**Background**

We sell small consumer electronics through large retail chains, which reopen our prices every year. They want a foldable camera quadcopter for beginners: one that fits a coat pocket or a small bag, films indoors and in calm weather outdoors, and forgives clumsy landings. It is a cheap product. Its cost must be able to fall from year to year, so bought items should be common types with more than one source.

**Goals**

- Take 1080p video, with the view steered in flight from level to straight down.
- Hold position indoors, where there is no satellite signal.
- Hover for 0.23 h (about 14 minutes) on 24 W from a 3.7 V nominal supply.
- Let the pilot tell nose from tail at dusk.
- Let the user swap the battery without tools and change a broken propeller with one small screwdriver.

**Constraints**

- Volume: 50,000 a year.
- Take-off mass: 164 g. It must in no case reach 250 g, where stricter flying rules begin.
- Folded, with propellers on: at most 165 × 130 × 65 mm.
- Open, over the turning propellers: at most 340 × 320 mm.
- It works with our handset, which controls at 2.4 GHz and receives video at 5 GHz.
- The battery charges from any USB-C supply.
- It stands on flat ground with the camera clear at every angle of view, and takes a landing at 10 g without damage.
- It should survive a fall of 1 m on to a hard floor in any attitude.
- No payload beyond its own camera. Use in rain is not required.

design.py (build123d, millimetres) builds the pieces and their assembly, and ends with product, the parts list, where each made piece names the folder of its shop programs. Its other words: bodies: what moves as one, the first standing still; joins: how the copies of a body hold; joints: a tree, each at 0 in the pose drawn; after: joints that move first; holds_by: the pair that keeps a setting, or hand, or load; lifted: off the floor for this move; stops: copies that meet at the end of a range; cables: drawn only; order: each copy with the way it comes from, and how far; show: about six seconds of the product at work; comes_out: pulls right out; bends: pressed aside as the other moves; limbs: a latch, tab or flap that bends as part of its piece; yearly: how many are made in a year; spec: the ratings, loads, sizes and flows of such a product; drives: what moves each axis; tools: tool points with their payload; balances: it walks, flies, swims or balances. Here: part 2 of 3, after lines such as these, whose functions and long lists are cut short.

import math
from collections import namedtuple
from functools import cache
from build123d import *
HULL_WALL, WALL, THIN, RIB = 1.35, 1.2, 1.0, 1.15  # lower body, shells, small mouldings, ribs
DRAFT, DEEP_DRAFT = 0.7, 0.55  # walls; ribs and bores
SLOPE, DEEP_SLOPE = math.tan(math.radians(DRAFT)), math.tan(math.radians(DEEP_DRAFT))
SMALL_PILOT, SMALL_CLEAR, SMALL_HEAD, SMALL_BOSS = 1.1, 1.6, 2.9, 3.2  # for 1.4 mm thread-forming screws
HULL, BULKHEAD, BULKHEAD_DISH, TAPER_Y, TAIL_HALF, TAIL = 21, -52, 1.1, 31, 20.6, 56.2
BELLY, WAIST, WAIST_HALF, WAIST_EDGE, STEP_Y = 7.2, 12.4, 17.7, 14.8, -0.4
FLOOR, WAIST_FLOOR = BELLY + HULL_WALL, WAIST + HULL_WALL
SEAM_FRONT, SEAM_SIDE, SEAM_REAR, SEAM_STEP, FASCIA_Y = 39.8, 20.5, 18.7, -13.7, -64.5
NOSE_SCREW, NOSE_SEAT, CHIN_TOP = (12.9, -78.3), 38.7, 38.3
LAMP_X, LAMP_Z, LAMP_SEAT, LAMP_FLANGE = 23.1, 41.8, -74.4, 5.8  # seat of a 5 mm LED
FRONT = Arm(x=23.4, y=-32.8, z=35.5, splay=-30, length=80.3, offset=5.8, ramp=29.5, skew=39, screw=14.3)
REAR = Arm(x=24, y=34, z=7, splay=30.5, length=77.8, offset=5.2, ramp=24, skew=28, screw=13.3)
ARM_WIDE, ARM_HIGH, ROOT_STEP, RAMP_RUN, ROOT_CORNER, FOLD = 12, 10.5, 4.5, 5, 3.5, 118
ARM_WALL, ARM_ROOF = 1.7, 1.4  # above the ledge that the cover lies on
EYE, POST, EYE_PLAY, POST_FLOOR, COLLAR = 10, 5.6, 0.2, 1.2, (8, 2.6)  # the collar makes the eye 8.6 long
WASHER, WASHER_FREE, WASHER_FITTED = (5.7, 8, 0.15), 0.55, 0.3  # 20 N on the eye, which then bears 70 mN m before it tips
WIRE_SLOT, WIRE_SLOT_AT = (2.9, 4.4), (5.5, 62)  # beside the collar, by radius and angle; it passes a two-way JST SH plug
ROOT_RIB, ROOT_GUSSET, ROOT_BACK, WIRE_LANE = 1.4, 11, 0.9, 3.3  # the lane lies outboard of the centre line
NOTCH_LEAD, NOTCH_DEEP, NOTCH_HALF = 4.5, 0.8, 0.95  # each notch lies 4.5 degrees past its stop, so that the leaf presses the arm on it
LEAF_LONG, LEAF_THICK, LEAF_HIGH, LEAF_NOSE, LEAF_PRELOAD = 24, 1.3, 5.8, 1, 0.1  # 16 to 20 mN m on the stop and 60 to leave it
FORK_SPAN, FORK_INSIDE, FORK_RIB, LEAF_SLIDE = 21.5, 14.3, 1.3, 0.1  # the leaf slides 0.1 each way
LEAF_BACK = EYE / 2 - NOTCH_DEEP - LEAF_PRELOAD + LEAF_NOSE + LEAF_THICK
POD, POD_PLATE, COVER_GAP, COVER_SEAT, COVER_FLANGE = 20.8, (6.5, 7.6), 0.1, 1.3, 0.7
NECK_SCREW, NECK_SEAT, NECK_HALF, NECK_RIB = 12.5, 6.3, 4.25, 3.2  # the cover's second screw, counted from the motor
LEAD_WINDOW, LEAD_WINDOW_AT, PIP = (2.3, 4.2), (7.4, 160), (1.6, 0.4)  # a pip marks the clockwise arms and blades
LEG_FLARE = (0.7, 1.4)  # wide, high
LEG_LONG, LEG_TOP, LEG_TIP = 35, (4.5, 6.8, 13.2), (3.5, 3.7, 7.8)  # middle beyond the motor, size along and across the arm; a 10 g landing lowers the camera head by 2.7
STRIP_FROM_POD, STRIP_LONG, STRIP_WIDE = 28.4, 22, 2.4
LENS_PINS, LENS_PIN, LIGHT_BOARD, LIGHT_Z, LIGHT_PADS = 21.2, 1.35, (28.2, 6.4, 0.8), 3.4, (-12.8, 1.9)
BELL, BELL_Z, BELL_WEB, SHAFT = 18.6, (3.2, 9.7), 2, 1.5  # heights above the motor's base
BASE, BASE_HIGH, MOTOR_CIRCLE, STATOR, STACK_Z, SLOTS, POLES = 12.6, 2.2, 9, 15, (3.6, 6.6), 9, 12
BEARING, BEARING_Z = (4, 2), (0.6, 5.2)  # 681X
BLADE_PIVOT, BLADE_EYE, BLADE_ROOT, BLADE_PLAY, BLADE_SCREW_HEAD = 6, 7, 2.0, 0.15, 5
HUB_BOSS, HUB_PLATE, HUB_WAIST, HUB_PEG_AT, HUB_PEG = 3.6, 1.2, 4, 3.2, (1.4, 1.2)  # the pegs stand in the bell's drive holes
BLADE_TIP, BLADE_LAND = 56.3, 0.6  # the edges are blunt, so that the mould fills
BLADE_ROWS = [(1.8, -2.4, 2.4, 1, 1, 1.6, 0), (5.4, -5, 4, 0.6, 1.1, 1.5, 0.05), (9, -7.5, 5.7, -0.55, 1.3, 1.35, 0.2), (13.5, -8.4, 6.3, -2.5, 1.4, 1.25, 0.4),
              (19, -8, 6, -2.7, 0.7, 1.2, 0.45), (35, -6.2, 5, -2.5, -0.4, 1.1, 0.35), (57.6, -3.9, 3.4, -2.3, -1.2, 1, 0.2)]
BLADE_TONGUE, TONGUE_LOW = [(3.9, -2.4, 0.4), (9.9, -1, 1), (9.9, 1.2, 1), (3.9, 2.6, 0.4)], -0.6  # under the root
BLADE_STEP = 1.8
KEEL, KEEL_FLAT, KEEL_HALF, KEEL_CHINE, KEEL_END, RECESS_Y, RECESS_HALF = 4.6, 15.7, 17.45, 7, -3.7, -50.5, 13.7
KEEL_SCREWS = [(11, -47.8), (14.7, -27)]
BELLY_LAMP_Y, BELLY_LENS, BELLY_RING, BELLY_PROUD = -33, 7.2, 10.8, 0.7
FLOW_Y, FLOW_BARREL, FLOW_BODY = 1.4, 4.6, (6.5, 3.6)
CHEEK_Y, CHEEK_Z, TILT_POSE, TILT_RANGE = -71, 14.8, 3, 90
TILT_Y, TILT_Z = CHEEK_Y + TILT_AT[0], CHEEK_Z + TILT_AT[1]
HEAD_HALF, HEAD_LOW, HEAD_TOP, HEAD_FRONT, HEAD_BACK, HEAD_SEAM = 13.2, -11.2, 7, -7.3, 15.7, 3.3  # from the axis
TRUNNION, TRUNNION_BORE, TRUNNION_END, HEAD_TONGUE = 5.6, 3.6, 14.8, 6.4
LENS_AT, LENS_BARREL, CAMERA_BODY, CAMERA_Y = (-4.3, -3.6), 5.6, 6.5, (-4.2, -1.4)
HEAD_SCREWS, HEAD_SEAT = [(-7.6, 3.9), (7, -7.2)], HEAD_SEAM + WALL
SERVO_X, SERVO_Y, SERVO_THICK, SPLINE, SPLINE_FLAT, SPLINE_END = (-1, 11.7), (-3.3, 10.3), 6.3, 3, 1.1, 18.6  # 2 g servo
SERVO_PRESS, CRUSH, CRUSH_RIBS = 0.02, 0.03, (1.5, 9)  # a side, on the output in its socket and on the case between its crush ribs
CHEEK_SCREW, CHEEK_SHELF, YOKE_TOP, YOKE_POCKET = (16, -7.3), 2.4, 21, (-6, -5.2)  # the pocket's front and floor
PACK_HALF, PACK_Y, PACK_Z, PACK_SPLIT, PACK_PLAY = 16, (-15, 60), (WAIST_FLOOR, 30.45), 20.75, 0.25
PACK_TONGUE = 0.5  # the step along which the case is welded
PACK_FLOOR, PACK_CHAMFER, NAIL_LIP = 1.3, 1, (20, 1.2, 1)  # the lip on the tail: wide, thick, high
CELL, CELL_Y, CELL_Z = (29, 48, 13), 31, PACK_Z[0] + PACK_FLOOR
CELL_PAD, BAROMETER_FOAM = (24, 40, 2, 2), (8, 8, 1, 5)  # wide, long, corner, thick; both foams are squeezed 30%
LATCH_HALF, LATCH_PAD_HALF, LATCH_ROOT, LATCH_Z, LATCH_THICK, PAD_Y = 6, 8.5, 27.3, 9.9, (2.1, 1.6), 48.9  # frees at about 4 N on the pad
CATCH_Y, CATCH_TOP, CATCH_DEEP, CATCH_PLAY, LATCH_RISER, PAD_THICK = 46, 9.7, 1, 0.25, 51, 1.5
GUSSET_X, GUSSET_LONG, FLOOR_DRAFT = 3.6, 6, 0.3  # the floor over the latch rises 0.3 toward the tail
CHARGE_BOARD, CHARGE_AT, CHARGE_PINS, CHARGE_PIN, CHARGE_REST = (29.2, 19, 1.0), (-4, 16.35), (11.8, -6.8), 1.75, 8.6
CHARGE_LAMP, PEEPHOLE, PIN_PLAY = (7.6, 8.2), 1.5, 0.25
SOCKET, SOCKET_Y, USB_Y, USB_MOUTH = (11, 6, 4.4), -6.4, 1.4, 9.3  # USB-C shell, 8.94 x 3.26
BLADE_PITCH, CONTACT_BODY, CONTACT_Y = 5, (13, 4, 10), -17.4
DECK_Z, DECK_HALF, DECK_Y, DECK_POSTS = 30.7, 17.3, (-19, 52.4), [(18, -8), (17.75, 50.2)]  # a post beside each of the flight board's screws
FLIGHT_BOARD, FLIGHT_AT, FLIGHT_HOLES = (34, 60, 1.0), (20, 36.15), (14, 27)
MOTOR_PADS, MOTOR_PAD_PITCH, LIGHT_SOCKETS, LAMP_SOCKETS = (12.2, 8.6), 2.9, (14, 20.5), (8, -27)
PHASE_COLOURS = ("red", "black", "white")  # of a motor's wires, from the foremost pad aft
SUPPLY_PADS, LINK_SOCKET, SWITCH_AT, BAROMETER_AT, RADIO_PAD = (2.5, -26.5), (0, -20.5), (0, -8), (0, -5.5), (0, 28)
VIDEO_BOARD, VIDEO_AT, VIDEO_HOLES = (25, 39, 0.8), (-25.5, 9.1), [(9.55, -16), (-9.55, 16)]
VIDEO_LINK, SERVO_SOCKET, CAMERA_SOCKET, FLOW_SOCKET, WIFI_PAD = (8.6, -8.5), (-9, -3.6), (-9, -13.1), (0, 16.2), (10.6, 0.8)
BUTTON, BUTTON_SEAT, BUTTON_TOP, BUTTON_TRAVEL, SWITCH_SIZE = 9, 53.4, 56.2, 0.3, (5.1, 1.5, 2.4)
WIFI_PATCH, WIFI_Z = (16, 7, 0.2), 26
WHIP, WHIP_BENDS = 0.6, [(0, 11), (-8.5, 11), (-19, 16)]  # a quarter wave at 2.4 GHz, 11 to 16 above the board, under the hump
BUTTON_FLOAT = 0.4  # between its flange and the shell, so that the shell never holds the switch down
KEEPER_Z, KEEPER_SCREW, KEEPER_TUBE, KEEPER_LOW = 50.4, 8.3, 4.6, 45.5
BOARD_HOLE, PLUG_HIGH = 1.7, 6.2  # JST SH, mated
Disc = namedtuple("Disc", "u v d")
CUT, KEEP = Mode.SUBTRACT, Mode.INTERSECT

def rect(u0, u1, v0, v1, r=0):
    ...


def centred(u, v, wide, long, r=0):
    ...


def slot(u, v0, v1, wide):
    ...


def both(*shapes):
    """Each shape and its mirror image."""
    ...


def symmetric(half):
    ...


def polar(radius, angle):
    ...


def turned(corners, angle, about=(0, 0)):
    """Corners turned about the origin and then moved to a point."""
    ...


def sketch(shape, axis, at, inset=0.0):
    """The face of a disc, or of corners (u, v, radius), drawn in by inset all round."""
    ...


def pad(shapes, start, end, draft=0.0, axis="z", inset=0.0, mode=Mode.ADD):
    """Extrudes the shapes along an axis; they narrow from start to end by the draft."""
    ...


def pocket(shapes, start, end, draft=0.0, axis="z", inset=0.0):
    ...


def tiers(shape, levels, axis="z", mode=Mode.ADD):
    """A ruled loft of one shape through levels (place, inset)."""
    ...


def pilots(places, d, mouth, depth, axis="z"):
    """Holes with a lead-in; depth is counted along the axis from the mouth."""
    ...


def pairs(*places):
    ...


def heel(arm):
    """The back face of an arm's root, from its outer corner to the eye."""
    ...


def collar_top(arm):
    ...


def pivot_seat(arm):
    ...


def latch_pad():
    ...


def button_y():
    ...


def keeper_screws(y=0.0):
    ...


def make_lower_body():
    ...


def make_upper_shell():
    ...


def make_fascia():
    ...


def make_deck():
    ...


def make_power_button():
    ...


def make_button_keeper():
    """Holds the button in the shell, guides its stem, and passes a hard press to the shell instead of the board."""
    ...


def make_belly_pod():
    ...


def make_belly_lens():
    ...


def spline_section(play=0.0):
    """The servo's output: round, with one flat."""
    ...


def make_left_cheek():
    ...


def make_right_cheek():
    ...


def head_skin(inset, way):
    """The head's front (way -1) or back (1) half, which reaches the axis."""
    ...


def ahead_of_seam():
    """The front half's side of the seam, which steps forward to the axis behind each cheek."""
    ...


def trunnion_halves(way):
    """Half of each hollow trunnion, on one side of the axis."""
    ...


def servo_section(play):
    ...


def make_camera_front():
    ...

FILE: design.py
def make_camera_back():
    outside, room, within, trunnions, ahead = head_skin(0, 1), head_skin(WALL, 1), head_skin(WALL / 2, 1), trunnion_halves(1), ahead_of_seam()
    half, well = SERVO_THICK / 2, SMALL_HEAD + 2.3
    with BuildPart() as inner:
        pad([slot(x, HEAD_LOW - 2, -half + 1, well) if z < 0 else Disc(x, z, well) for x, z in HEAD_SCREWS], HEAD_BACK, HEAD_SEAM, DRAFT, "y")
        # the servo's sleeve, with its crush ribs and its stop
        pad([rect(SERVO_X[0] - 1.35, 14, -half - 1.35, half + 1.35)], HEAD_BACK, HEAD_SEAM + 1, DRAFT, "y")
        pocket([servo_section(0.25)], 0, HEAD_BACK, DEEP_DRAFT, "y")
        pad([Disc(x, side * (half + 0.4), 1) for x in CRUSH_RIBS for side in (1, -1)], HEAD_BACK, SERVO_Y[1] - 3, DEEP_DRAFT, "y", 0.04 - CRUSH)
        pad([centred(sum(SERVO_X) / 2, 0, RIB, SERVO_THICK + 1)], HEAD_BACK, SERVO_Y[1], DEEP_DRAFT, "y")
        add(within, mode=KEEP)
    with BuildPart() as back:
        add(outside)
        add(room, mode=CUT)
        add(ahead, mode=CUT)
        add(inner.part)
        add(trunnions)
        pad([centred(LENS_AT[0] - 1.2, LENS_AT[1] - 1.8, 3.6, RIB + 0.3)], HEAD_BACK - 0.5, CAMERA_Y[1], DEEP_DRAFT, "y")  # holds the camera in
        pocket([Disc(0, 0, TRUNNION_BORE)], -16, 16, axis="x")
        pocket([Disc(*p, SMALL_HEAD + 0.25) for p in HEAD_SCREWS], HEAD_BACK, HEAD_SEAT, DRAFT, "y")
        pocket([Disc(*p, SMALL_CLEAR) for p in HEAD_SCREWS], HEAD_SEAM, HEAD_SEAT, axis="y")
    return back.part


# ================================================================ arms: the pivot is the origin, x runs out to the motor
@cache
def under_arm(arm, rise):
    """All that lies below the arm's underside, which steps up to the root over a slanted ramp."""
    with BuildPart() as below:
        pad([[(-60, -45), (120, -45), (120, 0), (0, 0), (-RAMP_RUN, ROOT_STEP), (-60, ROOT_STEP)]], -90, 90, axis="y", inset=-rise)
    return Location((arm.ramp, arm.offset), (0, 0, arm.skew)) * below.part


def channel(arm, wall=THIN):
    inner, outer = arm.offset - ARM_WIDE / 2 + wall, arm.offset + ARM_WIDE / 2 - wall
    return [(EYE / 2 + 0.3, inner), (arm.length, inner), (arm.length, outer), (ROOT_CORNER + 0.7, outer), (1.2, EYE / 2 + 0.7), (EYE / 2 + 0.3, 2.6)]


@cache
def arm_room(arm, grow):
    pod, below_ledge = Disc(arm.length, arm.offset, POD), under_arm(arm, THIN + grow)
    with BuildPart() as room:
        pad([channel(arm)], -1, ARM_HIGH, DRAFT, inset=-grow - SLOPE)
        add(below_ledge, mode=KEEP)
        pad([channel(arm, ARM_WALL)], -1, ARM_HIGH - ARM_ROOF + grow, DRAFT, inset=-grow - SLOPE)
        pocket([pod], ARM_HIGH + 1, POD_PLATE[0] + grow, inset=grow + 0.2)
        pad([pod], -1, POD_PLATE[0] + grow, DRAFT, inset=THIN - grow - SLOPE)
    return room.part


def wire_slot():
    radius, angle = WIRE_SLOT_AT
    return turned(centred(radius, 0, *WIRE_SLOT, 0.8), angle)


def strut(start, end, thick):
    way = Vector(*end) - Vector(*start)
    return turned(rect(0, way.length, -thick / 2, thick / 2), math.degrees(math.atan2(way.Y, way.X)), start)


def arm_shell(arm):
    below, room = under_arm(arm, 0), arm_room(arm, 0)
    inner, outer, x, y = arm.offset - ARM_WIDE / 2, arm.offset + ARM_WIDE / 2, arm.length, arm.offset
    light, ceiling, neck, seat = x - STRIP_FROM_POD, ARM_HIGH - ARM_ROOF, (x - NECK_SCREW, y), ROOT_STEP + COVER_SEAT + COVER_FLANGE
    with BuildPart() as shell:
        pad([[(0, inner), (x, inner), (x, outer), *heel(arm)]], 0, ARM_HIGH, DRAFT)
        fillet(shell.edges().group_by(Axis.Z)[-1].sort_by(SortBy.LENGTH)[-2:], 0.5)
        pad([Disc(0, 0, EYE + 2 * ROOT_STEP * SLOPE), Disc(x, y, POD)], 0, ARM_HIGH, DRAFT)
        pad([[polar(EYE / 2 - 0.2, -38), (ROOT_GUSSET + 2, inner + 0.7), (2, inner + 0.7)]], 0, ARM_HIGH, DRAFT)
        add(room, mode=CUT)
        add(below, mode=CUT)
        back = [(0, -3.2), (3.7, -2.3), (ROOT_GUSSET, inner + 0.7), (arm.ramp + 8, inner + 0.7), (arm.ramp + 8, outer - 0.7), (ROOT_CORNER + 0.6, outer - 0.7), (0, 3.2)]
        pad([back], ARM_HIGH, ARM_HIGH + ROOT_BACK, 50)  # a raised back where the root is shallow
        # eye with its collar, detent notches and wire slot
        pad([Disc(0, 0, COLLAR[0])], ARM_HIGH, ARM_HIGH + COLLAR[1], DRAFT)
        pocket([Disc(0, 0, POST + EYE_PLAY)], ROOT_STEP, ARM_HIGH + COLLAR[1], DEEP_DRAFT)
        pocket([Disc(0, 0, POST + EYE_PLAY + 0.6)], ROOT_STEP, ROOT_STEP + 0.35, 42)
        tip = EYE / 2 - NOTCH_DEEP - 0.3
        notch = [(tip, 0, 0.7), (tip + 2, -2 * NOTCH_HALF / 0.9), (tip + 2, 2 * NOTCH_HALF / 0.9)]
        facing = 180 - abs(arm.splay)
        pocket([turned(notch, facing - NOTCH_LEAD), turned(notch, facing + FOLD + NOTCH_LEAD)], ARM_HIGH, ROOT_STEP - 0.1, DRAFT, inset=-0.04)
        # screw boss, and ribs that brace the root against twist; the wires pass under the outer ones
        boss = (arm.screw, y)
        pad([Disc(*boss, SMALL_BOSS + 0.2), strut(polar(4.3, 14), boss, ROOT_RIB), strut(boss, (arm.ramp, inner + 1), ROOT_RIB)], ceiling + 0.1, seat)
        pad([strut(boss, (arm.screw + way * 5, outer - 1), ROOT_RIB) for way in (1, -1)], ceiling + 0.1, seat + 1.6)
        pilots([boss], SMALL_PILOT, seat, 3.3)
        pocket([wire_slot()], ROOT_STEP, ARM_HIGH + ROOT_BACK, DEEP_DRAFT, inset=-0.05)
        # motor cup and its holes
        pocket([Disc(x, y, POD - 2 * THIN - 0.25)], ARM_HIGH, POD_PLATE[1], DRAFT)
        holes, leads = [Disc(x + u, y + v, 1.8) for u, v in motor_holes()], turned(centred(LEAD_WINDOW_AT[0], 0, *LEAD_WINDOW, 0.6), LEAD_WINDOW_AT[1], (x, y))
        pocket([*holes, Disc(x, y, 4.4), leads], POD_PLATE[0] - 0.1, POD_PLATE[1])
        # well of the cover's second screw, and ribs over the light board
        pad([Disc(*neck, SMALL_HEAD + 2 * THIN + 0.1)], ceiling + 0.1, NECK_SEAT - THIN, DRAFT)
        pocket([Disc(*neck, SMALL_HEAD + 0.1)], ARM_HIGH, NECK_SEAT, DRAFT)
        pocket([Disc(*neck, SMALL_CLEAR)], NECK_SEAT, NECK_SEAT - THIN)
        pad([rect(s - 0.6, s + 0.6, inner + 0.6, y + 2) for s in (light - LENS_PINS / 2 + 2.2, light + LENS_PINS / 2 - 2.2)], ceiling + 0.1, LIGHT_Z + LIGHT_BOARD[2], DRAFT)
    return shell.part


def motor_holes():
    return [polar(MOTOR_CIRCLE / 2, a) for a in (60, 180, 300)]


def leg(arm, inset, top):
    flare, high = LEG_FLARE
    root = [(LEG_TOP, top, inset)] if inset else [(LEG_TOP, top, -flare), (LEG_TOP, 0, -flare), (LEG_TOP, -high / 3, -flare / 3), (LEG_TOP, -high, 0)]
    with BuildPart() as cone:
        for (shift, along, across), z, drawn_in in (*root, (LEG_TIP, -LEG_LONG + 1.6 * inset, inset)):
            with BuildSketch(Plane.XY.offset(z)):
                with Locations((arm.length + shift, arm.offset)):
                    Ellipse(along / 2 - drawn_in, across / 2 - drawn_in)
        loft(ruled=True)
    return cone.part


def arm_cover(arm, with_leg):
    below, skin = under_arm(arm, 0), under_arm(arm, THIN)
    x, y, neck, pod = arm.length, arm.offset, arm.length - NECK_SCREW, Disc(arm.length, arm.offset, POD)
    outside, core = leg(arm, 0, 0.3), leg(arm, THIN, THIN + 0.2)
    with BuildPart() as skirt:  # a spigot up to the motor's plate, tied to the second screw's boss: they take the leg's side loads
        pad([pod], THIN, POD_PLATE[0], 1, inset=THIN + COVER_GAP)
        pocket([rect(x - POD, x, y - NECK_HALF, y + NECK_HALF)], POD_PLATE[0], NECK_RIB, DRAFT)
        pad([centred(neck, y, RIB, 2 * NECK_HALF - 1), *[rect(neck - 1.5, x - 7.5, y + side * (NECK_HALF - 0.15), y + side * (NECK_HALF - 0.15 - RIB)) for side in (1, -1)]], THIN, NECK_RIB, DRAFT)
        pocket([pod], POD_PLATE[0], THIN, 1, inset=2 * THIN + COVER_GAP + 0.1)
        pad([Disc(neck, y, SMALL_BOSS)], THIN, NECK_SEAT - THIN, DRAFT)
    with BuildPart() as cover:
        pad([channel(arm)], 0, ROOT_STEP + 2, inset=COVER_GAP + 0.05)
        pad([pod], 0, THIN, inset=THIN + COVER_GAP)
        add(skin, mode=KEEP)
        add(below, mode=CUT)
        pocket([rect(x - STRIP_FROM_POD - STRIP_LONG / 2, x - STRIP_FROM_POD + STRIP_LONG / 2, y - STRIP_WIDE / 2, y + STRIP_WIDE / 2, STRIP_WIDE / 2)], 0, THIN, inset=-0.1)
        pad([Disc(arm.screw, y, SMALL_HEAD + 1.9)], ROOT_STEP + 0.5, ROOT_STEP + COVER_SEAT + COVER_FLANGE)
        pocket([Disc(arm.screw, y, SMALL_HEAD)], ROOT_STEP, ROOT_STEP + COVER_SEAT)
        pocket([Disc(arm.screw, y, SMALL_CLEAR)], ROOT_STEP, ARM_HIGH)
        if with_leg:
            add(outside)
            add(core, mode=CUT)
            pocket([centred(x + LEG_TIP[0], y, LEG_TIP[1] - 1.9, LEG_TIP[2] - 2.4, 0.85)], -LEG_LONG, -LEG_LONG + 0.4)
        add(skirt.part)
        pilots([(neck, y)], SMALL_PILOT, NECK_SEAT - THIN, -4.5)
    return cover.part


def other_hand(part, pip_at=None):
    """The mirror image; pip_at: the point of its top face at which the clockwise hand has its pip."""
    with BuildPart() as mirrored:
        mirror(part, Plane.XZ)
        if pip_at:
            pad([Disc(*pip_at[:2], PIP[0])], pip_at[2] - 0.4, pip_at[2] + PIP[1], 10)
    return mirrored.part


def arm_pip(arm):
    return arm.length - NECK_SCREW - 6, -arm.offset, ARM_HIGH


@cache
def make_front_right_arm():
    return arm_shell(FRONT)


def make_front_left_arm():
    return other_hand(make_front_right_arm(), arm_pip(FRONT))


@cache
def make_rear_left_arm():
    return arm_shell(REAR)


def make_rear_right_arm():
    return other_hand(make_rear_left_arm(), arm_pip(REAR))


@cache
def make_front_right_cover():
    return arm_cover(FRONT, True)


def make_front_left_cover():
    return other_hand(make_front_right_cover())


@cache
def make_rear_left_cover():
    return arm_cover(REAR, False)


def make_rear_right_cover():
    return other_hand(make_rear_left_cover())


def make_arm_lens():
    ends = [(side * LENS_PINS / 2, 0) for side in (1, -1)]
    with BuildPart() as lens:
        pad([centred(0, 0, STRIP_LONG, STRIP_WIDE, STRIP_WIDE / 2)], THIN, 0)
        pad([centred(0, 0, LENS_PINS + 3.4, 5, 1.5)], THIN, THIN + WALL)
        pad([Disc(*p, 2.8) for p in ends], THIN + WALL, LIGHT_Z)
        pad([Disc(*p, LENS_PIN) for p in ends], LIGHT_Z, LIGHT_Z + 1.3, 2)
    return lens.part


def make_detent_leaf():
    """Its back lies on x = 0, and its nose points to +x. The nose is bevelled at the top, for the arm that comes down over it."""
    with BuildPart() as leaf:
        tiers(rect(0, LEAF_THICK, -LEAF_LONG / 2, LEAF_LONG / 2), [(0, 0.03), (LEAF_HIGH / 2, 0), (LEAF_HIGH, 0.03)])
        tiers(Disc(LEAF_THICK + LEAF_NOSE - 0.8, 0, 1.6), [(0, 0.03), (LEAF_HIGH / 2, 0), (LEAF_HIGH - 1.2, 0.03), (LEAF_HIGH, 0.55)])
        for end in (1, -1):  # ridges that hold it lengthwise between the forks
            face = end * (FORK_SPAN / 2 - LEAF_SLIDE - 0.05)
            tiers(rect(-0.6, 0.5, face - end * THIN, face), [(0, 0.03), (LEAF_HIGH / 2, 0), (LEAF_HIGH, 0.03)])
    return leaf.part


# ================================================================ propellers
def blade_section(u, trail, lead, z_trail, z_lead, thick, camber):
    middle, land = (z_trail + z_lead) / 2 + camber, BLADE_LAND / 2
    point = lambda y, z: Vector(u, y, z)
    return Face(Wire([
        Edge.make_line(point(trail, z_trail - land), point(trail, z_trail + land)),
        Edge.make_spline([point(trail, z_trail + land), point((trail + lead) / 2, middle + thick / 2), point(lead, z_lead + land)], parameters=[0, 0.5, 1]),
        Edge.make_line(point(lead, z_lead + land), point(lead, z_lead - land)),
        Edge.make_spline([point(lead, z_lead - land), point((trail + lead) / 2, middle - thick / 2), point(trail, z_trail - land)], parameters=[0, 0.5, 1])]))


def blade_rows():
    """The rows at even steps, eased at each given one."""
    def straight(u):
        a, b = next(((a, b) for a, b in zip(BLADE_ROWS, BLADE_ROWS[1:]) if u <= b[0]), BLADE_ROWS[-2:])
        return [p + (q - p) * (u - a[0]) / (b[0] - a[0]) for p, q in zip(a, b)]

    steps = range(round((BLADE_ROWS[-1][0] - BLADE_ROWS[0][0]) / BLADE_STEP) + 1)
    return [[sum(v) / 3 for v in zip(*(straight(BLADE_ROWS[0][0] + k * BLADE_STEP + d) for d in (-1.2, 0, 1.2)))] for k in steps]


@cache
def make_ccw_blade():
    _, trail, lead, *_ = BLADE_ROWS[-1]
    with BuildPart() as blade:
        loft([blade_section(*row) for row in blade_rows()])
        pad([[(-5, -14), (BLADE_TIP - 9, -14), (BLADE_TIP - 9, trail - 2.2), (BLADE_TIP, trail + 0.4, 2), (BLADE_TIP, lead - 0.4, 2), (BLADE_TIP - 9, lead + 2), (BLADE_TIP - 9, 14), (-5, 14)]], -5, 8, mode=KEEP)
        pad([Disc(0, 0, BLADE_EYE)], 0, BLADE_ROOT)
        tiers(BLADE_TONGUE, [(0.8, 0), (TONGUE_LOW + 0.4, 0.1), (TONGUE_LOW, 0.5)])
        pocket([Disc(0, 0, HUB_BOSS + 0.2)], -1, 4)
    return blade.part


def make_cw_blade():
    return other_hand(make_ccw_blade(), (7, 0, 1.45))


def make_hub():
    """Lies on the bell, clocked by two pegs; the blades drop over its bosses, and the screws' heads hold them down."""
    top, pivots = HUB_PLATE + BLADE_ROOT + BLADE_PLAY, pairs((BLADE_PIVOT, 0))
    with BuildPart() as hub:
        pad([centred(0, 0, 2 * BLADE_PIVOT, HUB_WAIST), *[Disc(*p, BLADE_EYE) for p in pivots]], 0, HUB_PLATE)
        pad([Disc(*p, HUB_BOSS) for p in pivots], HUB_PLATE, top - 0.2)
        pad([Disc(*p, HUB_BOSS) for p in pivots], top - 0.2, top, 40)
        pad([Disc(*p, HUB_PEG[0]) for p in pairs((HUB_PEG_AT, 0))], 0, -HUB_PEG[1], 3)
        pocket([Disc(*p, 1.7) for p in pivots] + [Disc(0, 0, SHAFT + 0.2)], 0, top)
    return hub.part


def pack_plan():
    return rect(-PACK_HALF, PACK_HALF, *PACK_Y, 1.6)


def over_latch():
    """The plan of the gap between the latch and the floor, which is open toward the tail."""
    return symmetric([(LATCH_HALF, LATCH_ROOT + LATCH_THICK[0]), (LATCH_HALF, LATCH_RISER), (LATCH_PAD_HALF, LATCH_RISER), (LATCH_PAD_HALF, PACK_Y[1] + 20)])


def pack_ports():
    """Notches in the case for the contacts and the charging socket."""
    y = CHARGE_AT[0] + USB_Y
    return rect(-4.4, 4.4, PACK_Y[0] - 2, PACK_Y[0] + 1.3), rect(PACK_HALF - 1.3, PACK_HALF + 2, y - USB_MOUTH / 2, y + USB_MOUTH / 2)


def charge_pins():
    return pairs((CHARGE_PINS[0], CHARGE_AT[0] + CHARGE_PINS[1]))


def make_battery_tray():
    under, board_z, barb, heel = PACK_Z[0], CHARGE_AT[1], CATCH_TOP - CATCH_DEEP, LATCH_ROOT + LATCH_THICK[0]
    arm = [(LATCH_ROOT - 0.1, under + 0.5), (LATCH_ROOT, LATCH_Z, 1.2), (CATCH_Y - 3.4, LATCH_Z), (CATCH_Y - 1.2, barb), (CATCH_Y - CATCH_PLAY, barb), (CATCH_Y - CATCH_PLAY, LATCH_Z),
           (LATCH_RISER, LATCH_Z), (LATCH_RISER, LATCH_Z + LATCH_THICK[1], 0.8), (heel, LATCH_Z + LATCH_THICK[0], 0.6), (heel, under + 0.5)]
    gusset = [(LATCH_ROOT - GUSSET_LONG, under + 0.3), (LATCH_ROOT + 0.8, LATCH_Z + 0.3), (LATCH_ROOT + 0.8, under + 0.3)]
    with BuildPart() as latch:
        pad([latch_pad()], BELLY, LATCH_Z)
        pocket([[(LATCH_RISER, BELLY + PAD_THICK + 0.05), (TAIL + 1, BELLY + PAD_THICK - 0.05), (TAIL + 1, under), (LATCH_RISER, under)]], -20, 20, axis="x")
        pad([arm], -LATCH_HALF, LATCH_HALF, axis="x")
        for side in (1, -1):
            pad([gusset], side * GUSSET_X, side * (GUSSET_X + RIB), axis="x")
        pocket([centred(0, PAD_Y + 1.7 + 1.8 * k, wide, 0.9) for k, wide in enumerate((7.5, 9.5, 10))], BELLY, BELLY + 0.5)
        pocket(both(rect(5.7, 6.3, PAD_Y, PAD_Y + 4.4)), BELLY, BELLY + 0.4)
    with BuildPart() as relief:
        pad([[(heel, under - 1), (PACK_Y[1] + 1, under - 1), (PACK_Y[1] + 1, under + FLOOR_DRAFT), (heel, under)]], -20, 20, axis="x")
        pad([over_latch()], under - 1, CELL_Z, mode=KEEP)
    with BuildPart() as tray:
        pad([pack_plan()], PACK_SPLIT, under, DRAFT)
        pad([pack_plan()], PACK_SPLIT, PACK_SPLIT + PACK_TONGUE, 3, inset=THIN / 2)
        pocket([pack_plan()], PACK_SPLIT + PACK_TONGUE, CELL_Z, DRAFT, inset=THIN)
        pocket([[(PACK_Y[0] - 1, under + PACK_CHAMFER + 1), (PACK_Y[0] - 1, under - 1), (PACK_Y[0] + PACK_CHAMFER + 1, under - 1)]], -20, 20, axis="x")
        add(relief.part, mode=CUT)
        add(latch.part)
        pocket(pack_ports(), PACK_SPLIT + PACK_TONGUE, board_z + CHARGE_BOARD[2] - 0.1, 1)
        pad([Disc(*p, 3.2) for p in charge_pins()] + both(Disc(CHARGE_PINS[0] + 1.4, CHARGE_AT[0] + CHARGE_REST, 1.6)), CELL_Z - 0.1, board_z)
        pad([Disc(*p, CHARGE_PIN) for p in charge_pins()], board_z, board_z + 2, 1)
        pad([centred(0, CELL_Y + end * (CELL[1] / 2 + 0.7), 2 * PACK_HALF - 1.2, RIB) for end in (1, -1)], CELL_Z - 0.1, CELL_Z + 2.3)
    return tray.part


def make_battery_lid():
    with BuildPart() as lid:
        pad([pack_plan()], PACK_SPLIT, PACK_Z[1], DRAFT)
        fillet(lid.edges().group_by(Axis.Z)[-1], 0.6)
        pad([centred(0, PACK_Y[1] - 1.4, *NAIL_LIP[:2], 0.5)], PACK_Z[1], PACK_Z[1] + NAIL_LIP[2], 3)
        pocket([pack_plan()], PACK_SPLIT, PACK_Z[1] - THIN, DRAFT, inset=THIN)
        pocket([pack_plan()], PACK_SPLIT, PACK_SPLIT + PACK_TONGUE, 3, inset=THIN / 2)
        pocket(pack_ports()[:1], PACK_SPLIT, PACK_SPLIT + 0.8)
        pocket([Disc(CHARGE_LAMP[0], CHARGE_AT[0] + CHARGE_LAMP[1], PEEPHOLE)], PACK_Z[1] - THIN, PACK_Z[1])
        # ribs that hold the board down
        ribs = lambda end: both(*[rect(CHARGE_PINS[0] + 1.2, end, y - 0.7, y + 0.7) for y in (CHARGE_AT[0] + CHARGE_PINS[1], CHARGE_AT[0] + CHARGE_REST)])
        pad(ribs(PACK_HALF - THIN - 0.02), PACK_Z[1] - 0.5, CHARGE_AT[1] + CHARGE_BOARD[2], DRAFT)
        pad(ribs(PACK_HALF - THIN / 2), PACK_Z[1] - 0.5, PACK_SPLIT + PACK_TONGUE, DRAFT)
    return lid.part


def make_cell_pad():
    with BuildPart() as foam:
        pad([centred(0, 0, *CELL_PAD[:3])], 0, CELL_PAD[3])
    return foam.part


def make_barometer_foam():
    with BuildPart() as foam:
        pad([centred(0, 0, *BAROMETER_FOAM[:3])], 0, BAROMETER_FOAM[3])
    return foam.part


# ================================================================ bare boards
def bare_board(size, corner, holes):
    with BuildPart() as board:
        pad([centred(0, 0, *size[:2], corner)], 0, size[2])
        pocket(holes, 0, size[2])
    return board.part


def flight_holes():
    return [Disc(*p, BOARD_HOLE) for p in pairs(FLIGHT_HOLES, (FLIGHT_HOLES[0], -FLIGHT_HOLES[1]))]


def video_holes():
    return [Disc(*p, BOARD_HOLE) for p in VIDEO_HOLES]


def charge_holes():
    return [Disc(*p, CHARGE_PIN + PIN_PLAY) for p in pairs(CHARGE_PINS)]


def light_holes():
    return [Disc(*p, LENS_PIN + PIN_PLAY) for p in pairs((LENS_PINS / 2, 0))]


def make_flight_board():
    return bare_board(FLIGHT_BOARD, 2, flight_holes())


def make_video_board():
    return bare_board(VIDEO_BOARD, 1.5, video_holes())


def make_charge_board():
    return bare_board(CHARGE_BOARD, 1, charge_holes())


def make_green_light_board():
    return bare_board(LIGHT_BOARD, 1, light_holes())


def make_red_light_board():
    return bare_board(LIGHT_BOARD, 1, light_holes())


# ================================================================ bought parts
def screw(d, length, head, high, point):
    """Pan head with a cross recess; the origin is under the head."""
    with BuildPart() as part:
        with BuildSketch(Plane.XZ):
            Polygon((0, -length), (point[0] / 2, -length), (d / 2, point[1] - length), (d / 2, 0), (head / 2, 0), (head / 2, 0.55 * high), (0.34 * head, high), (0, high), align=None)
        revolve(axis=Axis.Z)
        pocket([centred(0, 0, 0.55 * head, 0.13 * head), centred(0, 0, 0.13 * head, 0.55 * head)], high, 0.45 * high)
    return part.part


def make_small_screw(length):
    return screw(1.4, length, 2.7, 1.16, (0.3, 1.12))


def make_shell_screw(length):
    return screw(1.7, length, 3.2, 1.41, (0.3, 1.36))


def make_machine_screw(length):
    return screw(1.6, length, 3.2, 1.3, (1.2, 0.19))


def make_blade_screw():
    return screw(1.6, 5, BLADE_SCREW_HEAD, 0.8, (1.2, 0.19))

def make_wave_washer():
    """Three waves, at its free height."""
    bore, outside, strip = WASHER

    def section(angle):
        z = (WASHER_FREE - strip) * (1 - math.cos(math.radians(3 * angle))) / 2
        return Rot(0, 0, angle) * sketch(rect(bore / 2, outside / 2, z, z + strip), "y", 0)

    with BuildPart() as washer:
        for start in range(0, 360, 120):
            loft([section(start + step) for step in range(0, 121, 10)])
    return washer.part


def make_motor_stator():
    """Base, bearing tube and the bare nine-slot stack."""
    with BuildPart() as stator:
        pad([Disc(0, 0, BASE)], 0, BASE_HIGH)
        pad([Disc(0, 0, BEARING[0] + 1.2)], BASE_HIGH, BEARING_Z[1] + BEARING[1])
        tooth = [(2.2, -0.6), (6.7, -0.6), (6.6, -1.9), (7.2, -2.0), (STATOR / 2, 0), (7.2, 2.0), (6.6, 1.9), (6.7, 0.6), (2.2, 0.6)]
        pad([turned(tooth, 360 / SLOTS * k + 20) for k in range(SLOTS)] + [Disc(0, 0, 6.4)], *STACK_Z)
        pocket([Disc(0, 0, BEARING[0] - 0.8)], 0, 10)
        pocket([Disc(0, 0, BEARING[0])], 0, BEARING_Z[0] + BEARING[1])
        pocket([Disc(0, 0, BEARING[0])], BEARING_Z[1], 10)
        pocket([Disc(*p, 1.6) for p in motor_holes()], 0, BASE_HIGH)
    return stator.part


def make_motor_winding():
    stator = make_motor_stator()
    with BuildPart() as winding:
        pad([turned([(3.3, -1.05), (6.5, -1.9, 0.5), (6.5, 1.9, 0.5), (3.3, 1.05)], 360 / SLOTS * k + 20) for k in range(SLOTS)], STACK_Z[0] - 0.8, STACK_Z[1] + 0.8)
        pad([Disc(0, 0, 7.4)], STACK_Z[0] - 0.8, STACK_Z[0] - 0.2)
        add(stator, mode=CUT)
        pocket([Disc(0, 0, BEARING[0] + 0.6)], 0, 10)
    return winding.part


def make_motor_bearing():
    with BuildPart() as bearing:
        pad([Disc(0, 0, BEARING[0])], 0, BEARING[1])
        pocket([Disc(0, 0, SHAFT + 0.04)], 0, BEARING[1])
    return bearing.part


def make_motor_bell():
    """Bell, twelve magnets, shaft and retaining ring."""
    low, top = BELL_Z
    with BuildPart() as bell:
        pad([Disc(0, 0, BELL)], low, top)
        chamfer(bell.edges().sort_by(Axis.Z)[-1], 0.3)
        pocket([Disc(0, 0, BELL - 1)], low, top - BELL_WEB)
        pad([turned(rect(STATOR / 2 + 0.25, BELL / 2 - 0.35, -1.5, 1.5), 360 / POLES * k) for k in range(POLES)], STACK_Z[0] - 0.3, STACK_Z[1] + 0.3)
        vent = [(*polar(3.6, -14), 0.5), (*polar(7.6, -17), 0.9), (*polar(7.6, 17), 0.9), (*polar(3.6, 14), 0.5)]
        pocket([turned(vent, a) for a in (62, 118, 242, 298)] + [Disc(*p, 1.6) for p in pairs((BLADE_PIVOT, 0))], top - BELL_WEB, top)
        pocket([Disc(*p, HUB_PEG[0] + 0.1) for p in pairs((HUB_PEG_AT, 0))], top - BELL_WEB, top)
        pad([Disc(0, 0, SHAFT)], -0.4, top + HUB_PLATE)
        pad([Disc(0, 0, 2.6)], BEARING_Z[1] + BEARING[1] + 0.03, top - BELL_WEB)
        pad([Disc(0, 0, 2.8)], BEARING_Z[0] - 0.43, BEARING_Z[0] - 0.03)
    return bell.part


def make_servo_case():
    with BuildPart() as case:
        pad([rect(*SERVO_Y, -SERVO_THICK / 2, SERVO_THICK / 2, 0.5)], *SERVO_X, axis="x")
        pocket([Disc(0, 0, SPLINE + 0.06)], SERVO_X[1] - 5, SERVO_X[1], axis="x")
        pocket([Disc(0, 0, 5.06)], SERVO_X[1] - 4.03, SERVO_X[1] - 1.97, axis="x")
        pocket([Disc(0, 0, 2)], SERVO_X[1] - 5, SERVO_X[1], axis="x")
    return case.part


def make_servo_output():
    with BuildPart() as output:
        pad([Disc(0, 0, SPLINE)], SERVO_X[1] - 4.9, TRUNNION_END, axis="x")
        pad([Disc(0, 0, 5)], SERVO_X[1] - 4, SERVO_X[1] - 2, axis="x")
        pad([spline_section()], TRUNNION_END, SPLINE_END, axis="x")
        chamfer(output.faces().sort_by(Axis.X)[-1].edges(), 0.3)
    return output.part


def camera_module(body, high, barrel, reach):
    """Sensor housing on z = 0 and above it, lens barrel below."""
    with BuildPart() as camera:
        pad([centred(0, 0, body, body, 0.4)], 0, high)
        pad([Disc(0, 0, barrel)], 0, -reach)
        pocket([Disc(0, 0, barrel - 1.2)], -reach, 0.5 - reach, 40)
        with Locations((0, 0, 0.16 * barrel + 0.65 - reach)):
            Sphere(0.16 * barrel + 0.55)
    return camera.part


def make_nose_camera():
    return camera_module(CAMERA_BODY, CAMERA_Y[1] - CAMERA_Y[0], LENS_BARREL, CAMERA_Y[0] - HEAD_FRONT - 0.1)


def make_flow_camera():
    return camera_module(*FLOW_BODY, FLOW_BARREL, HULL_WALL + 0.3)


def make_headlight():
    with BuildPart() as led:
        pad([Disc(0, 0, LAMP_FLANGE)], 0, 1)
        pad([Disc(0, 0, 5)], 1, 8.6)
        fillet(led.edges().sort_by(Axis.Z)[-1], 2.45)
        pad([centred(0, 0, 3, 0.5)], 0, -4)
    return led.part


def make_wifi_antenna():
    with BuildPart() as patch:
        pad([centred(0, 0, *WIFI_PATCH[:2], 1)], 0, WIFI_PATCH[2])
    return patch.part


def make_radio_antenna():
    with BuildPart() as whip:
        with BuildLine():
            FilletPolyline((0, 0, 0), *[(0, y, z) for y, z in WHIP_BENDS], radius=2)
        with BuildSketch():
            Circle(WHIP / 2)
        sweep()
    return whip.part


def make_cell():
    with BuildPart() as cell:
        pad([rect(-CELL[0] / 2, CELL[0] / 2, 0, CELL[2], 2)], -CELL[1] / 2, CELL[1] / 2, axis="y")
    return cell.part


def contact_z():
    return CHARGE_AT[1] + CHARGE_BOARD[2] + SOCKET[2] / 2


def make_contact_block():
    wide, thick, high = CONTACT_BODY
    with BuildPart() as block:
        pad([centred(0, -0.6, wide, thick - 1.2), centred(0, 0, wide - 2.2, thick)], 0, high)
        blades = both(centred(BLADE_PITCH / 2, contact_z() - WAIST_FLOOR, 0.6, 2.6))
        pad(blades, 0, 7.6, axis="y")
        pad(blades, 7.6, 8.4, 15, "y")
    return block.part


def make_battery_socket():
    with BuildPart() as socket:
        pad([centred(0, 0, *SOCKET[:2])], 0, SOCKET[2])
        slots = both(centred(BLADE_PITCH / 2, SOCKET[2] / 2, 0.64, 3))
        pocket(slots, -SOCKET[1] / 2, SOCKET[1] / 2 - 0.8, axis="y")
        pocket(slots, -SOCKET[1] / 2, 0.9 - SOCKET[1] / 2, 30, "y", -0.5)
    return socket.part


def make_plug(ways):  # JST SH, 1.0 mm pitch, plug without ears in its upright socket
    with BuildPart() as plug:
        pad([centred(0, 0, ways + 2, 2.9)], 0, 4.25)
        pad([centred(0, 0, ways + 1, 2.2)], 4.25, PLUG_HIGH - 0.8)
        pad([centred(0, 0, ways + 1, 2.8)], PLUG_HIGH - 0.8, PLUG_HIGH)
    return plug.part


def make_flex_socket():  # ten ways, 0.5 mm pitch
    with BuildPart() as socket:
        pad([centred(0, 0, 9.1, 4.4), centred(0, 1.4, 10.4, 1.6)], 0, 2)
    return socket.part


def make_switch_body():
    side, high, _ = SWITCH_SIZE
    with BuildPart() as switch:
        pad([centred(0, 0, side, side, 0.5)], 0, high)
        pocket([Disc(0, 0, 2.26)], 0.6, high)
        pocket([Disc(0, 0, 3.06)], 0.6, 0.9 + BUTTON_TRAVEL)
    return switch.part


def make_switch_plunger():
    with BuildPart() as plunger:
        pad([Disc(0, 0, 2.2)], 0.6 + BUTTON_TRAVEL, SWITCH_SIZE[2])
        pad([Disc(0, 0, 3)], 0.6 + BUTTON_TRAVEL, 0.9 + BUTTON_TRAVEL)
    return plunger.part


# ================================================================ places
Corner = namedtuple("Corner", "name arm side hand spin blades")
CORNERS = [Corner("front left", FRONT, 1, -1, -1, 52), Corner("front right", FRONT, -1, 1, 1, -54), Corner("rear left", REAR, 1, 1, 1, -48), Corner("rear right", REAR, -1, -1, -1, 52)]
UP, DOWN, AFT, AHEAD, LEFT, RIGHT = [0, 0, 1], [0, 0, -1], [0, 1, 0], [0, -1, 0], [1, 0, 0], [-1, 0, 0]
HEAD_AFT, HEAD_AHEAD = [0, *polar(1, TILT_POSE)], [0, *polar(-1, TILT_POSE)]
OVER = Rot(180, 0, 0)
HEAD = Location((0, TILT_Y, TILT_Z), (TILT_POSE, 0, 0))
YOKE, TILT_AXIS = Pos(0, CHEEK_Y, CHEEK_Z), Pos(0, TILT_Y, TILT_Z)
WIFI = Location((0, BULKHEAD + BULKHEAD_DISH + HULL_WALL - (WIFI_Z - SEAM_SIDE) * SLOPE, WIFI_Z), (DRAFT - 90, 0, 0))
FLIGHT, VIDEO, CHARGE = Pos(0, *FLIGHT_AT), Pos(0, *VIDEO_AT), Pos(0, *CHARGE_AT)


def arm_angle(c):
    return c.arm.splay if c.side > 0 else 180 - c.arm.splay


def arm_place(c):
    return Location((c.side * c.arm.x, c.arm.y, c.arm.z), (0, 0, arm_angle(c)))


def on_arm(c, along, z, across=0.0):
    """A place on the arm's centre line, or across from it toward its outer side."""
    return arm_place(c) * Pos(along, c.hand * (c.arm.offset + across), z)


def motor_place(c):
    return on_arm(c, c.arm.length, POD_PLATE[1])


def rotor_place(c):
    return motor_place(c) * Rot(0, 0, c.blades - arm_angle(c))


def blade_places(c):
    return [rotor_place(c) * Rot(0, 0, a) * Pos(BLADE_PIVOT, 0, BELL_Z[1] + HUB_PLATE) for a in (0, 180)]


def strip_place(c):
    return on_arm(c, c.arm.length - STRIP_FROM_POD, 0)


def light_place(c):
    return strip_place(c) * Pos(0, 0, LIGHT_Z + LIGHT_BOARD[2]) * OVER


def on_flight(x, y, turn=0):
    return FLIGHT * Location((x, y, FLIGHT_BOARD[2]), (0, 0, turn))


def on_video(x, y, turn=0):
    return VIDEO * Location((x, y, VIDEO_BOARD[2]), (0, 0, turn))


def light_socket(c):
    return on_flight(c.side * LIGHT_SOCKETS[0], math.copysign(LIGHT_SOCKETS[1], c.arm.y), 90)


def lamp_place(side):
    return Location((side * LAMP_X, LAMP_SEAT, LAMP_Z), (90, 0, 0))


if __name__ == "__main__":
    lens, leaf, hub, headlight = make_arm_lens(), make_detent_leaf(), make_hub(), make_headlight()
    stator, winding, bearing, bell = make_motor_stator(), make_motor_winding(), make_motor_bearing(), make_motor_bell()
    green, red, cw, ccw = make_green_light_board(), make_red_light_board(), make_cw_blade(), make_ccw_blade()
    screw_3, screw_4, screw_5, shell_screw = make_small_screw(3.5), make_small_screw(4), make_small_screw(5), make_shell_screw(5)
    motor_screw, blade_screw, washer = make_machine_screw(3), make_blade_screw(), make_wave_washer()
    plug_2, plug_3, plug_4, flex_socket = make_plug(2), make_plug(3), make_plug(4), make_flex_socket()
    front_left, front_right, rear_left, rear_right = CORNERS
    assembly = Compound(children=[
        Location() * make_lower_body(),  # Lower body-1
        Location() * make_upper_shell(),  # Upper shell-1
        Location() * make_fascia(),  # Fascia-1
        Location() * make_belly_pod(),  # Belly pod-1
        Location() * make_deck(),  # Deck-1
        Pos(0, BELLY_LAMP_Y, KEEL + WALL) * make_belly_lens(),  # Belly lens-1
        Pos(0, button_y(), BUTTON_SEAT - BUTTON_FLOAT) * make_power_button(),  # Power button-1
        Pos(0, button_y(), KEEPER_Z) * make_button_keeper(),  # Button keeper-1
        *[lamp_place(side) * headlight for side in (1, -1)],  # Headlight
        YOKE * make_left_cheek(),  # Left cheek-1
        YOKE * make_right_cheek(),  # Right cheek-1
        HEAD * make_camera_front(),  # Camera front-1
        HEAD * make_camera_back(),  # Camera back-1
        HEAD * Location((LENS_AT[0], CAMERA_Y[0], LENS_AT[1]), (-90, 0, 0)) * make_nose_camera(),  # Nose camera-1
        HEAD * make_servo_case(),  # Servo case-1
        TILT_AXIS * make_servo_output(),  # Servo output-1
        Pos(0, FLOW_Y, FLOOR) * make_flow_camera(),  # Flow camera-1
        arm_place(front_left) * make_front_left_arm(),  # Front left arm-1
        arm_place(front_right) * make_front_right_arm(),  # Front right arm-1
        arm_place(rear_left) * make_rear_left_arm(),  # Rear left arm-1
        arm_place(rear_right) * make_rear_right_arm(),  # Rear right arm-1
        arm_place(front_left) * make_front_left_cover(),  # Front left cover-1
        arm_place(front_right) * make_front_right_cover(),  # Front right cover-1
        arm_place(rear_left) * make_rear_left_cover(),  # Rear left cover-1
        arm_place(rear_right) * make_rear_right_cover(),  # Rear right cover-1
        *[strip_place(c) * lens for c in CORNERS[:2]],  # Green lens
        *[strip_place(c) * lens for c in CORNERS[2:]],  # Red lens
        *[light_place(c) * green for c in CORNERS[:2]],  # Green light board
        *[light_place(c) * red for c in CORNERS[2:]],  # Red light board
        *[Location((c.side * (c.arm.x - LEAF_BACK), c.arm.y + math.copysign(LEAF_SLIDE, c.arm.y), c.arm.z + ROOT_STEP), (0, 0, 90 - 90 * c.side)) * leaf for c in CORNERS],  # Detent leaf
        *[Pos(c.side * c.arm.x, c.arm.y, collar_top(c.arm) + (WASHER_FITTED - WASHER_FREE) / 2) * washer for c in CORNERS],  # Wave washer
        *[motor_place(c) * stator for c in CORNERS],  # Motor stator
        *[motor_place(c) * winding for c in CORNERS],  # Motor winding
        *[motor_place(c) * Pos(0, 0, z) * bearing for c in CORNERS for z in BEARING_Z],  # Motor bearing
        *[rotor_place(c) * bell for c in CORNERS],  # Motor bell
        *[rotor_place(c) * Pos(0, 0, BELL_Z[1]) * hub for c in CORNERS],  # Hub
        *[place * cw for c in CORNERS if c.spin < 0 for place in blade_places(c)],  # CW blade
        *[place * ccw for c in CORNERS if c.spin > 0 for place in blade_places(c)],  # CCW blade
        FLIGHT * make_flight_board(),  # Flight board-1
        VIDEO * make_video_board(),  # Video board-1
        Pos(0, FLIGHT_AT[0] + BAROMETER_AT[1], DECK_Z + THIN) * make_barometer_foam(),  # Barometer foam-1
        on_flight(*SWITCH_AT) * make_switch_body(),  # Switch body-1
        on_flight(*SWITCH_AT) * make_switch_plunger(),  # Switch plunger-1
        *[light_socket(c) * plug_2 for c in CORNERS],  # Light plug
        *[on_flight(x, y) * plug_2 for x, y in pairs(LAMP_SOCKETS)],  # Light plug
        on_flight(*LINK_SOCKET) * plug_4,  # Link plug-1
        on_video(*VIDEO_LINK, 90) * plug_4,  # Link plug-2
        on_video(*SERVO_SOCKET, 90) * plug_3,  # Servo plug-1
        on_video(*CAMERA_SOCKET, 90) * flex_socket,  # Flex socket-1
        on_video(*FLOW_SOCKET) * flex_socket,  # Flex socket-2
        WIFI * make_wifi_antenna(),  # Wi-Fi antenna-1
        on_flight(*RADIO_PAD) * make_radio_antenna(),  # Radio antenna-1
        Pos(0, CONTACT_Y, WAIST_FLOOR) * make_contact_block(),  # Contact block-1
        Location() * make_battery_tray(),  # Battery tray-1
        Location() * make_battery_lid(),  # Battery lid-1
        Pos(0, CELL_Y, CELL_Z) * make_cell(),  # Cell-1
        Pos(0, CELL_Y, CELL_Z + CELL[2]) * make_cell_pad(),  # Cell pad-1
        CHARGE * make_charge_board(),  # Charge board-1
        CHARGE * Pos(0, SOCKET_Y, CHARGE_BOARD[2]) * make_battery_socket(),  # Battery socket-1
        *[Pos(c.side * c.arm.x, c.arm.y, pivot_seat(c.arm)) * OVER * shell_screw for c in CORNERS],  # Pivot screw
        *[Pos(x, y, NOSE_SEAT - WALL) * OVER * shell_screw for x, y in pairs(NOSE_SCREW)],  # Nose screw
        *[on_arm(c, c.arm.screw, ROOT_STEP + COVER_SEAT) * OVER * screw_3 for c in CORNERS],  # Cover screw
        *[on_arm(c, c.arm.length - NECK_SCREW, NECK_SEAT) * screw_5 for c in CORNERS],  # Neck screw
        *[Pos(x, y, KEEPER_Z - WALL) * OVER * screw_4 for x, y in keeper_screws(button_y())],  # Keeper screw
        *[on_video(x, y) * screw_4 for x, y in VIDEO_HOLES],  # Video board screw
        *[Pos(x, y, WAIST_FLOOR) * screw_5 for x, y in pairs(*KEEL_SCREWS)],  # Pod screw
        *[Pos(x, y, DECK_Z + THIN) * screw_5 for x, y in pairs(*DECK_POSTS)],  # Deck screw
        *[on_flight(h.u, h.v) * screw_5 for h in flight_holes()],  # Flight board screw
        *[YOKE * Pos(x, y, CHEEK_SHELF + THIN) * screw_5 for x, y in pairs(CHEEK_SCREW)],  # Cheek screw
        *[HEAD * Location((x, HEAD_SEAT, z), (-90, 0, 0)) * screw_5 for x, z in HEAD_SCREWS],  # Head screw
        *[motor_place(c) * Pos(x, y, POD_PLATE[0] - POD_PLATE[1]) * OVER * motor_screw for c in CORNERS for x, y in motor_holes()],  # Motor screw
        *[place * Pos(0, 0, BLADE_ROOT + BLADE_PLAY) * blade_screw for c in CORNERS for place in blade_places(c)],  # Blade screw
    ])

# ================================================================ pieces
BLACK = "#333335 plastic"
moulded = lambda name, material="ABS", finish=BLACK, folder=None, **more: {name: {"folder": folder or name.lower().replace(" ", "_"), "material": material, "finish": finish, **more}}
die_cut = lambda name, material, finish: {name: {"folder": name.lower().replace(" ", "_"), "material": material, "finish": finish}}
board = lambda name: {name: {"folder": name.lower().replace(" ", "_"), "material": "FR4", "finish": "green plastic"}}
bought = lambda name, what, finish, material, grams, **more: {name: {"bought": what, "finish": finish, "material": material, "grams": grams, **more}}
tapped = lambda places, z0, z1: [{"male": False, "d": 1.6, "pitch": 0.35, "from": [x, y, z0], "to": [x, y, z1]} for x, y in places]
MOTOR = "brushless outrunner motor 1503, 4500 rpm/V, 0.12 ohm, 3.7 V 18 W"
SERVO = "micro servo 2 g, 3.7 V, 15 mN m at stall, with 250:1 gearbox and long flatted output"
SWITCH = "tactile switch 5.1 x 5.1, 1.6 N, 12 V 50 mA"

PIECES = {}
for entry in [
    *map(moulded, ["Lower body", "Upper shell", "Fascia", "Belly pod", "Deck", "Power button", "Button keeper", "Left cheek", "Right cheek", "Camera front", "Camera back", "Battery tray", "Battery lid"]),
    *[moulded(f"{c.name.capitalize()} {kind}") for c in CORNERS for kind in ("arm", "cover")],
    moulded("Belly lens", "PC", "#f4f6ff plastic"),
    moulded("Green lens", "PC", "#12e812 plastic", "arm_lens"),
    moulded("Red lens", "PC", "#f01010 plastic", "arm_lens"),
    moulded("Detent leaf", "acetal (POM)", "black plastic", flexible=True),
    moulded("Hub", "PA6"),
    moulded("CW blade", "PA6"),
    moulded("CCW blade", "PA6"),
    die_cut("Cell pad", "foam", "black foam"),
    die_cut("Barometer foam", "foam", "black foam"),
    *map(board, ["Flight board", "Video board", "Charge board", "Green light board", "Red light board"]),
    bought("Motor stator", MOTOR, "steel", "steel", 2.2, threads=tapped(motor_holes(), 0, BASE_HIGH)),
    bought("Motor winding", MOTOR, "copper", "copper", 1.2),
    bought("Motor bearing", MOTOR, "steel", "steel", 0.12),
    bought("Motor bell", MOTOR, "aluminium", "aluminium", 3.1, threads=tapped(pairs((BLADE_PIVOT, 0)), BELL_Z[1], BELL_Z[1] - BELL_WEB)),
    bought("Servo case", SERVO, "blue plastic", "ABS", 1.8),
    bought("Servo output", SERVO, "white plastic", "acetal (POM)", 0.2),
    bought("Nose camera", "camera module 1080p, 120 degrees, 3.3 V 0.2 W, with flex lead", "#10141c plastic", "PC", 0.9),
    bought("Flow camera", "optical flow camera module 720p, 3.3 V 0.1 W, with flex lead", "aluminium", "PC", 0.4),
    bought("Headlight", "LED 5", "#f4f6ff plastic", "PC", 0.3),
    bought("Cell", "lithium polymer pouch cell 3.7 V 1800 mAh 20C, 13 x 29 x 48, with thermistor", "aluminium", "aluminium", 34),
    bought("Wi-Fi antenna", "self-adhesive flex antenna, 5 GHz, 16 x 7", "copper", "copper", 0.1),
    bought("Radio antenna", "wire antenna, 2.4 GHz, 31 long", "copper", "copper", 0.07),
    bought("Contact block", "battery blade plug, 2 poles, 5 mm pitch, 20 A", "black plastic", "PA6", 0.8),
    bought("Battery socket", "battery blade socket with lead-in, 2 poles, 5 mm pitch, 20 A", "black plastic", "PA6", 0.5),
    bought("Light plug", "JST SH plug and socket, 2 ways, 1 A", "#ece6d2 plastic", "PA6", 0.08),
    bought("Servo plug", "JST SH plug and socket, 3 ways, 1 A", "#ece6d2 plastic", "PA6", 0.1),
    bought("Link plug", "JST SH plug and socket, 4 ways, 1 A", "#ece6d2 plastic", "PA6", 0.12),
    bought("Flex socket", "FPC socket, 10 ways, 0.5 mm pitch", "#ece6d2 plastic", "PA6", 0.1),
    bought("Switch body", SWITCH, "steel", "PA6", 0.08),
    bought("Switch plunger", SWITCH, "brass", "brass", 0.02),
    bought("Wave washer", "wave spring washer 5.7 x 8 x 0.15, three waves, 0.55 high, 80 N/mm", "steel", "steel", 0.03, flexible=True),
    bought("Blade screw", "wafer head propeller screw M1.6 x 5, head 5, with locking patch", "blackened steel", "steel", 0.16,
           threads=[{"male": True, "d": 1.6, "pitch": 0.35, "from": [0, 0, 0], "to": [0, 0, -5]}]),
    *[{name: {"bought": size, "finish": "blackened steel"}} for name, size in [
        ("Pivot screw", "TAPPING 1.7x5"), ("Nose screw", "TAPPING 1.7x5"), ("Cover screw", "TAPPING 1.4x3.5"), ("Video board screw", "TAPPING 1.4x4"),
        ("Pod screw", "TAPPING 1.4x5"), ("Deck screw", "TAPPING 1.4x5"), ("Flight board screw", "TAPPING 1.4x5"), ("Cheek screw", "TAPPING 1.4x5"),
        ("Head screw", "TAPPING 1.4x5"), ("Neck screw", "TAPPING 1.4x5"), ("Keeper screw", "TAPPING 1.4x4"),
        ("Motor screw", "ISO7045 M1.6x3")]],  # the M1.6 comes with a locking patch
]:
    PIECES.update(entry)


# ================================================================ wiring
def cable(d, colour, *route):
    """A wire through corners (body, point), each rounded to the largest radius up to 3.6 diameters."""
    points, through = [Vector(*p) for _, p in route], []
    ways = [(b - a).normalized() for a, b in zip(points, points[1:])]
    runs = [0, *(max(3.6 * d * math.tan(math.radians(a.get_angle(b)) / 2), 1) for a, b in zip(ways, ways[1:])), 0]
    for k, way in enumerate(ways):
        long = (points[k + 1] - points[k]).length
        room = min(1, long / max(runs[k] + runs[k + 1], 1e-6))
        start, end = points[k] + way * (runs[k] * room), points[k + 1] - way * (runs[k + 1] * room)
        stops = [(route[k][0], start), (route[k + 1][0], end)] if (end - start).length > 0.3 else [(route[k + 1][0], end if k else start)]
        through += [[body, [round(v, 2) for v in p], [round(v, 3) for v in way]] for body, p in stops]
    return {"d": d, "finish": f"{colour} rubber", "through": through}


def where(place, x=0.0, y=0.0, z=0.0):
    return tuple((place * Pos(x, y, z)).position)


def fixed(*points):
    return [("frame", p) for p in points]


def arm_wires(c):
    """Three motor wires and two light wires: along the arm's outer lane, up beside the collar, and inboard to the flight board.

    Folding winds 10 mm of each round the collar; the bow before the board gives that length."""
    arm, wires, board_top = c.arm, [], FLIGHT_AT[1] + FLIGHT_BOARD[2]
    inside = lambda *points: [(f"{c.name} arm", where(arm_place(c), s, c.hand * t, z)) for s, t, z in points]
    in_body = lambda *points: fixed(*[(c.side * x, y, z) for x, y, z in points])
    lane, riser = arm.offset + WIRE_LANE, DECK_HALF + 1.1

    def through_root(across, z, radius, turn, level):
        s, t = polar(radius, WIRE_SLOT_AT[1] + turn)
        return inside((arm.ramp + 6, lane + across, z), (9, lane + across, z), (s, t, z), (s, t, level))

    for k, (across, rise) in zip((-1, 0, 1), ((0.45, 0), (0.45, 0.82), (-0.3, 0.75))):
        s, t = polar(LEAD_WINDOW_AT[0] - 0.4, LEAD_WINDOW_AT[1] + 7 * k)
        level, pad_y = ARM_HIGH + 3.8 - 0.9 * k, FLIGHT_AT[0] + math.copysign(MOTOR_PADS[1], arm.y) + k * MOTOR_PAD_PITCH
        route = inside((arm.length + s, arm.offset + t, POD_PLATE[1] + STACK_Z[0]), (arm.length + s, arm.offset + t, 4.7 + rise), (arm.length - NECK_SCREW + 1, lane + across, 4.7 + rise),
                       (arm.length - NECK_SCREW - 6, lane + across, 4.7 + rise)) + through_root(across, 6.2 + rise, 4.9, 11 * k, level)
        high = arm.z + level
        if arm is FRONT:
            route += in_body((6 + k, arm.y - 4.9, high), (6 + k, -18, high), (MOTOR_PADS[0], 2, high), (MOTOR_PADS[0], pad_y, high))
        else:
            y = 42.2 + 0.9 * k
            route += in_body((riser, y, high), (riser, y, 43 + k), (16, 34 + k, 48.5 + k), (MOTOR_PADS[0], pad_y, 48.5 + k))
        wires.append(cable(0.8, PHASE_COLOURS[k + 1], *route, *in_body((MOTOR_PADS[0], pad_y, board_top))))
    for k in (-1, 1):
        # the light board lies face down and is not handed: its plus pad is outboard on one hand of arm and inboard on the other
        level, start = ARM_HIGH + 2 - 0.3 * k, (arm.length - STRIP_FROM_POD + LIGHT_PADS[0], arm.offset - c.hand * k * LIGHT_PADS[1])
        plug, z = where(light_socket(c), c.side * k / 2, 0, PLUG_HIGH), 7.5 + 0.3 * k
        route = inside((*start, LIGHT_Z + LIGHT_BOARD[2]), (*start, z), (start[0] - 5, lane - 1.05, z)) + through_root(-1.05, z, 5.7, 4 * k, level)[1:]
        high = arm.z + level
        if arm is FRONT:
            route += in_body((3.6 + 0.3 * k, arm.y - 5.7, high), (3.6 + 0.3 * k, -16, high), (abs(plug[0]), plug[1], high))
        else:
            y = 44.4 + 0.3 * k
            route += in_body((riser, y, high), (riser, y, 45 + 0.3 * k), (7, y, 47.5 + 0.3 * k), (7, plug[1], 48 + 0.3 * k), (abs(plug[0]), plug[1], 48 + 0.3 * k))
        wires.append(cable(0.5, "red" if k > 0 else "black", *route, *fixed(plug)))
    return wires
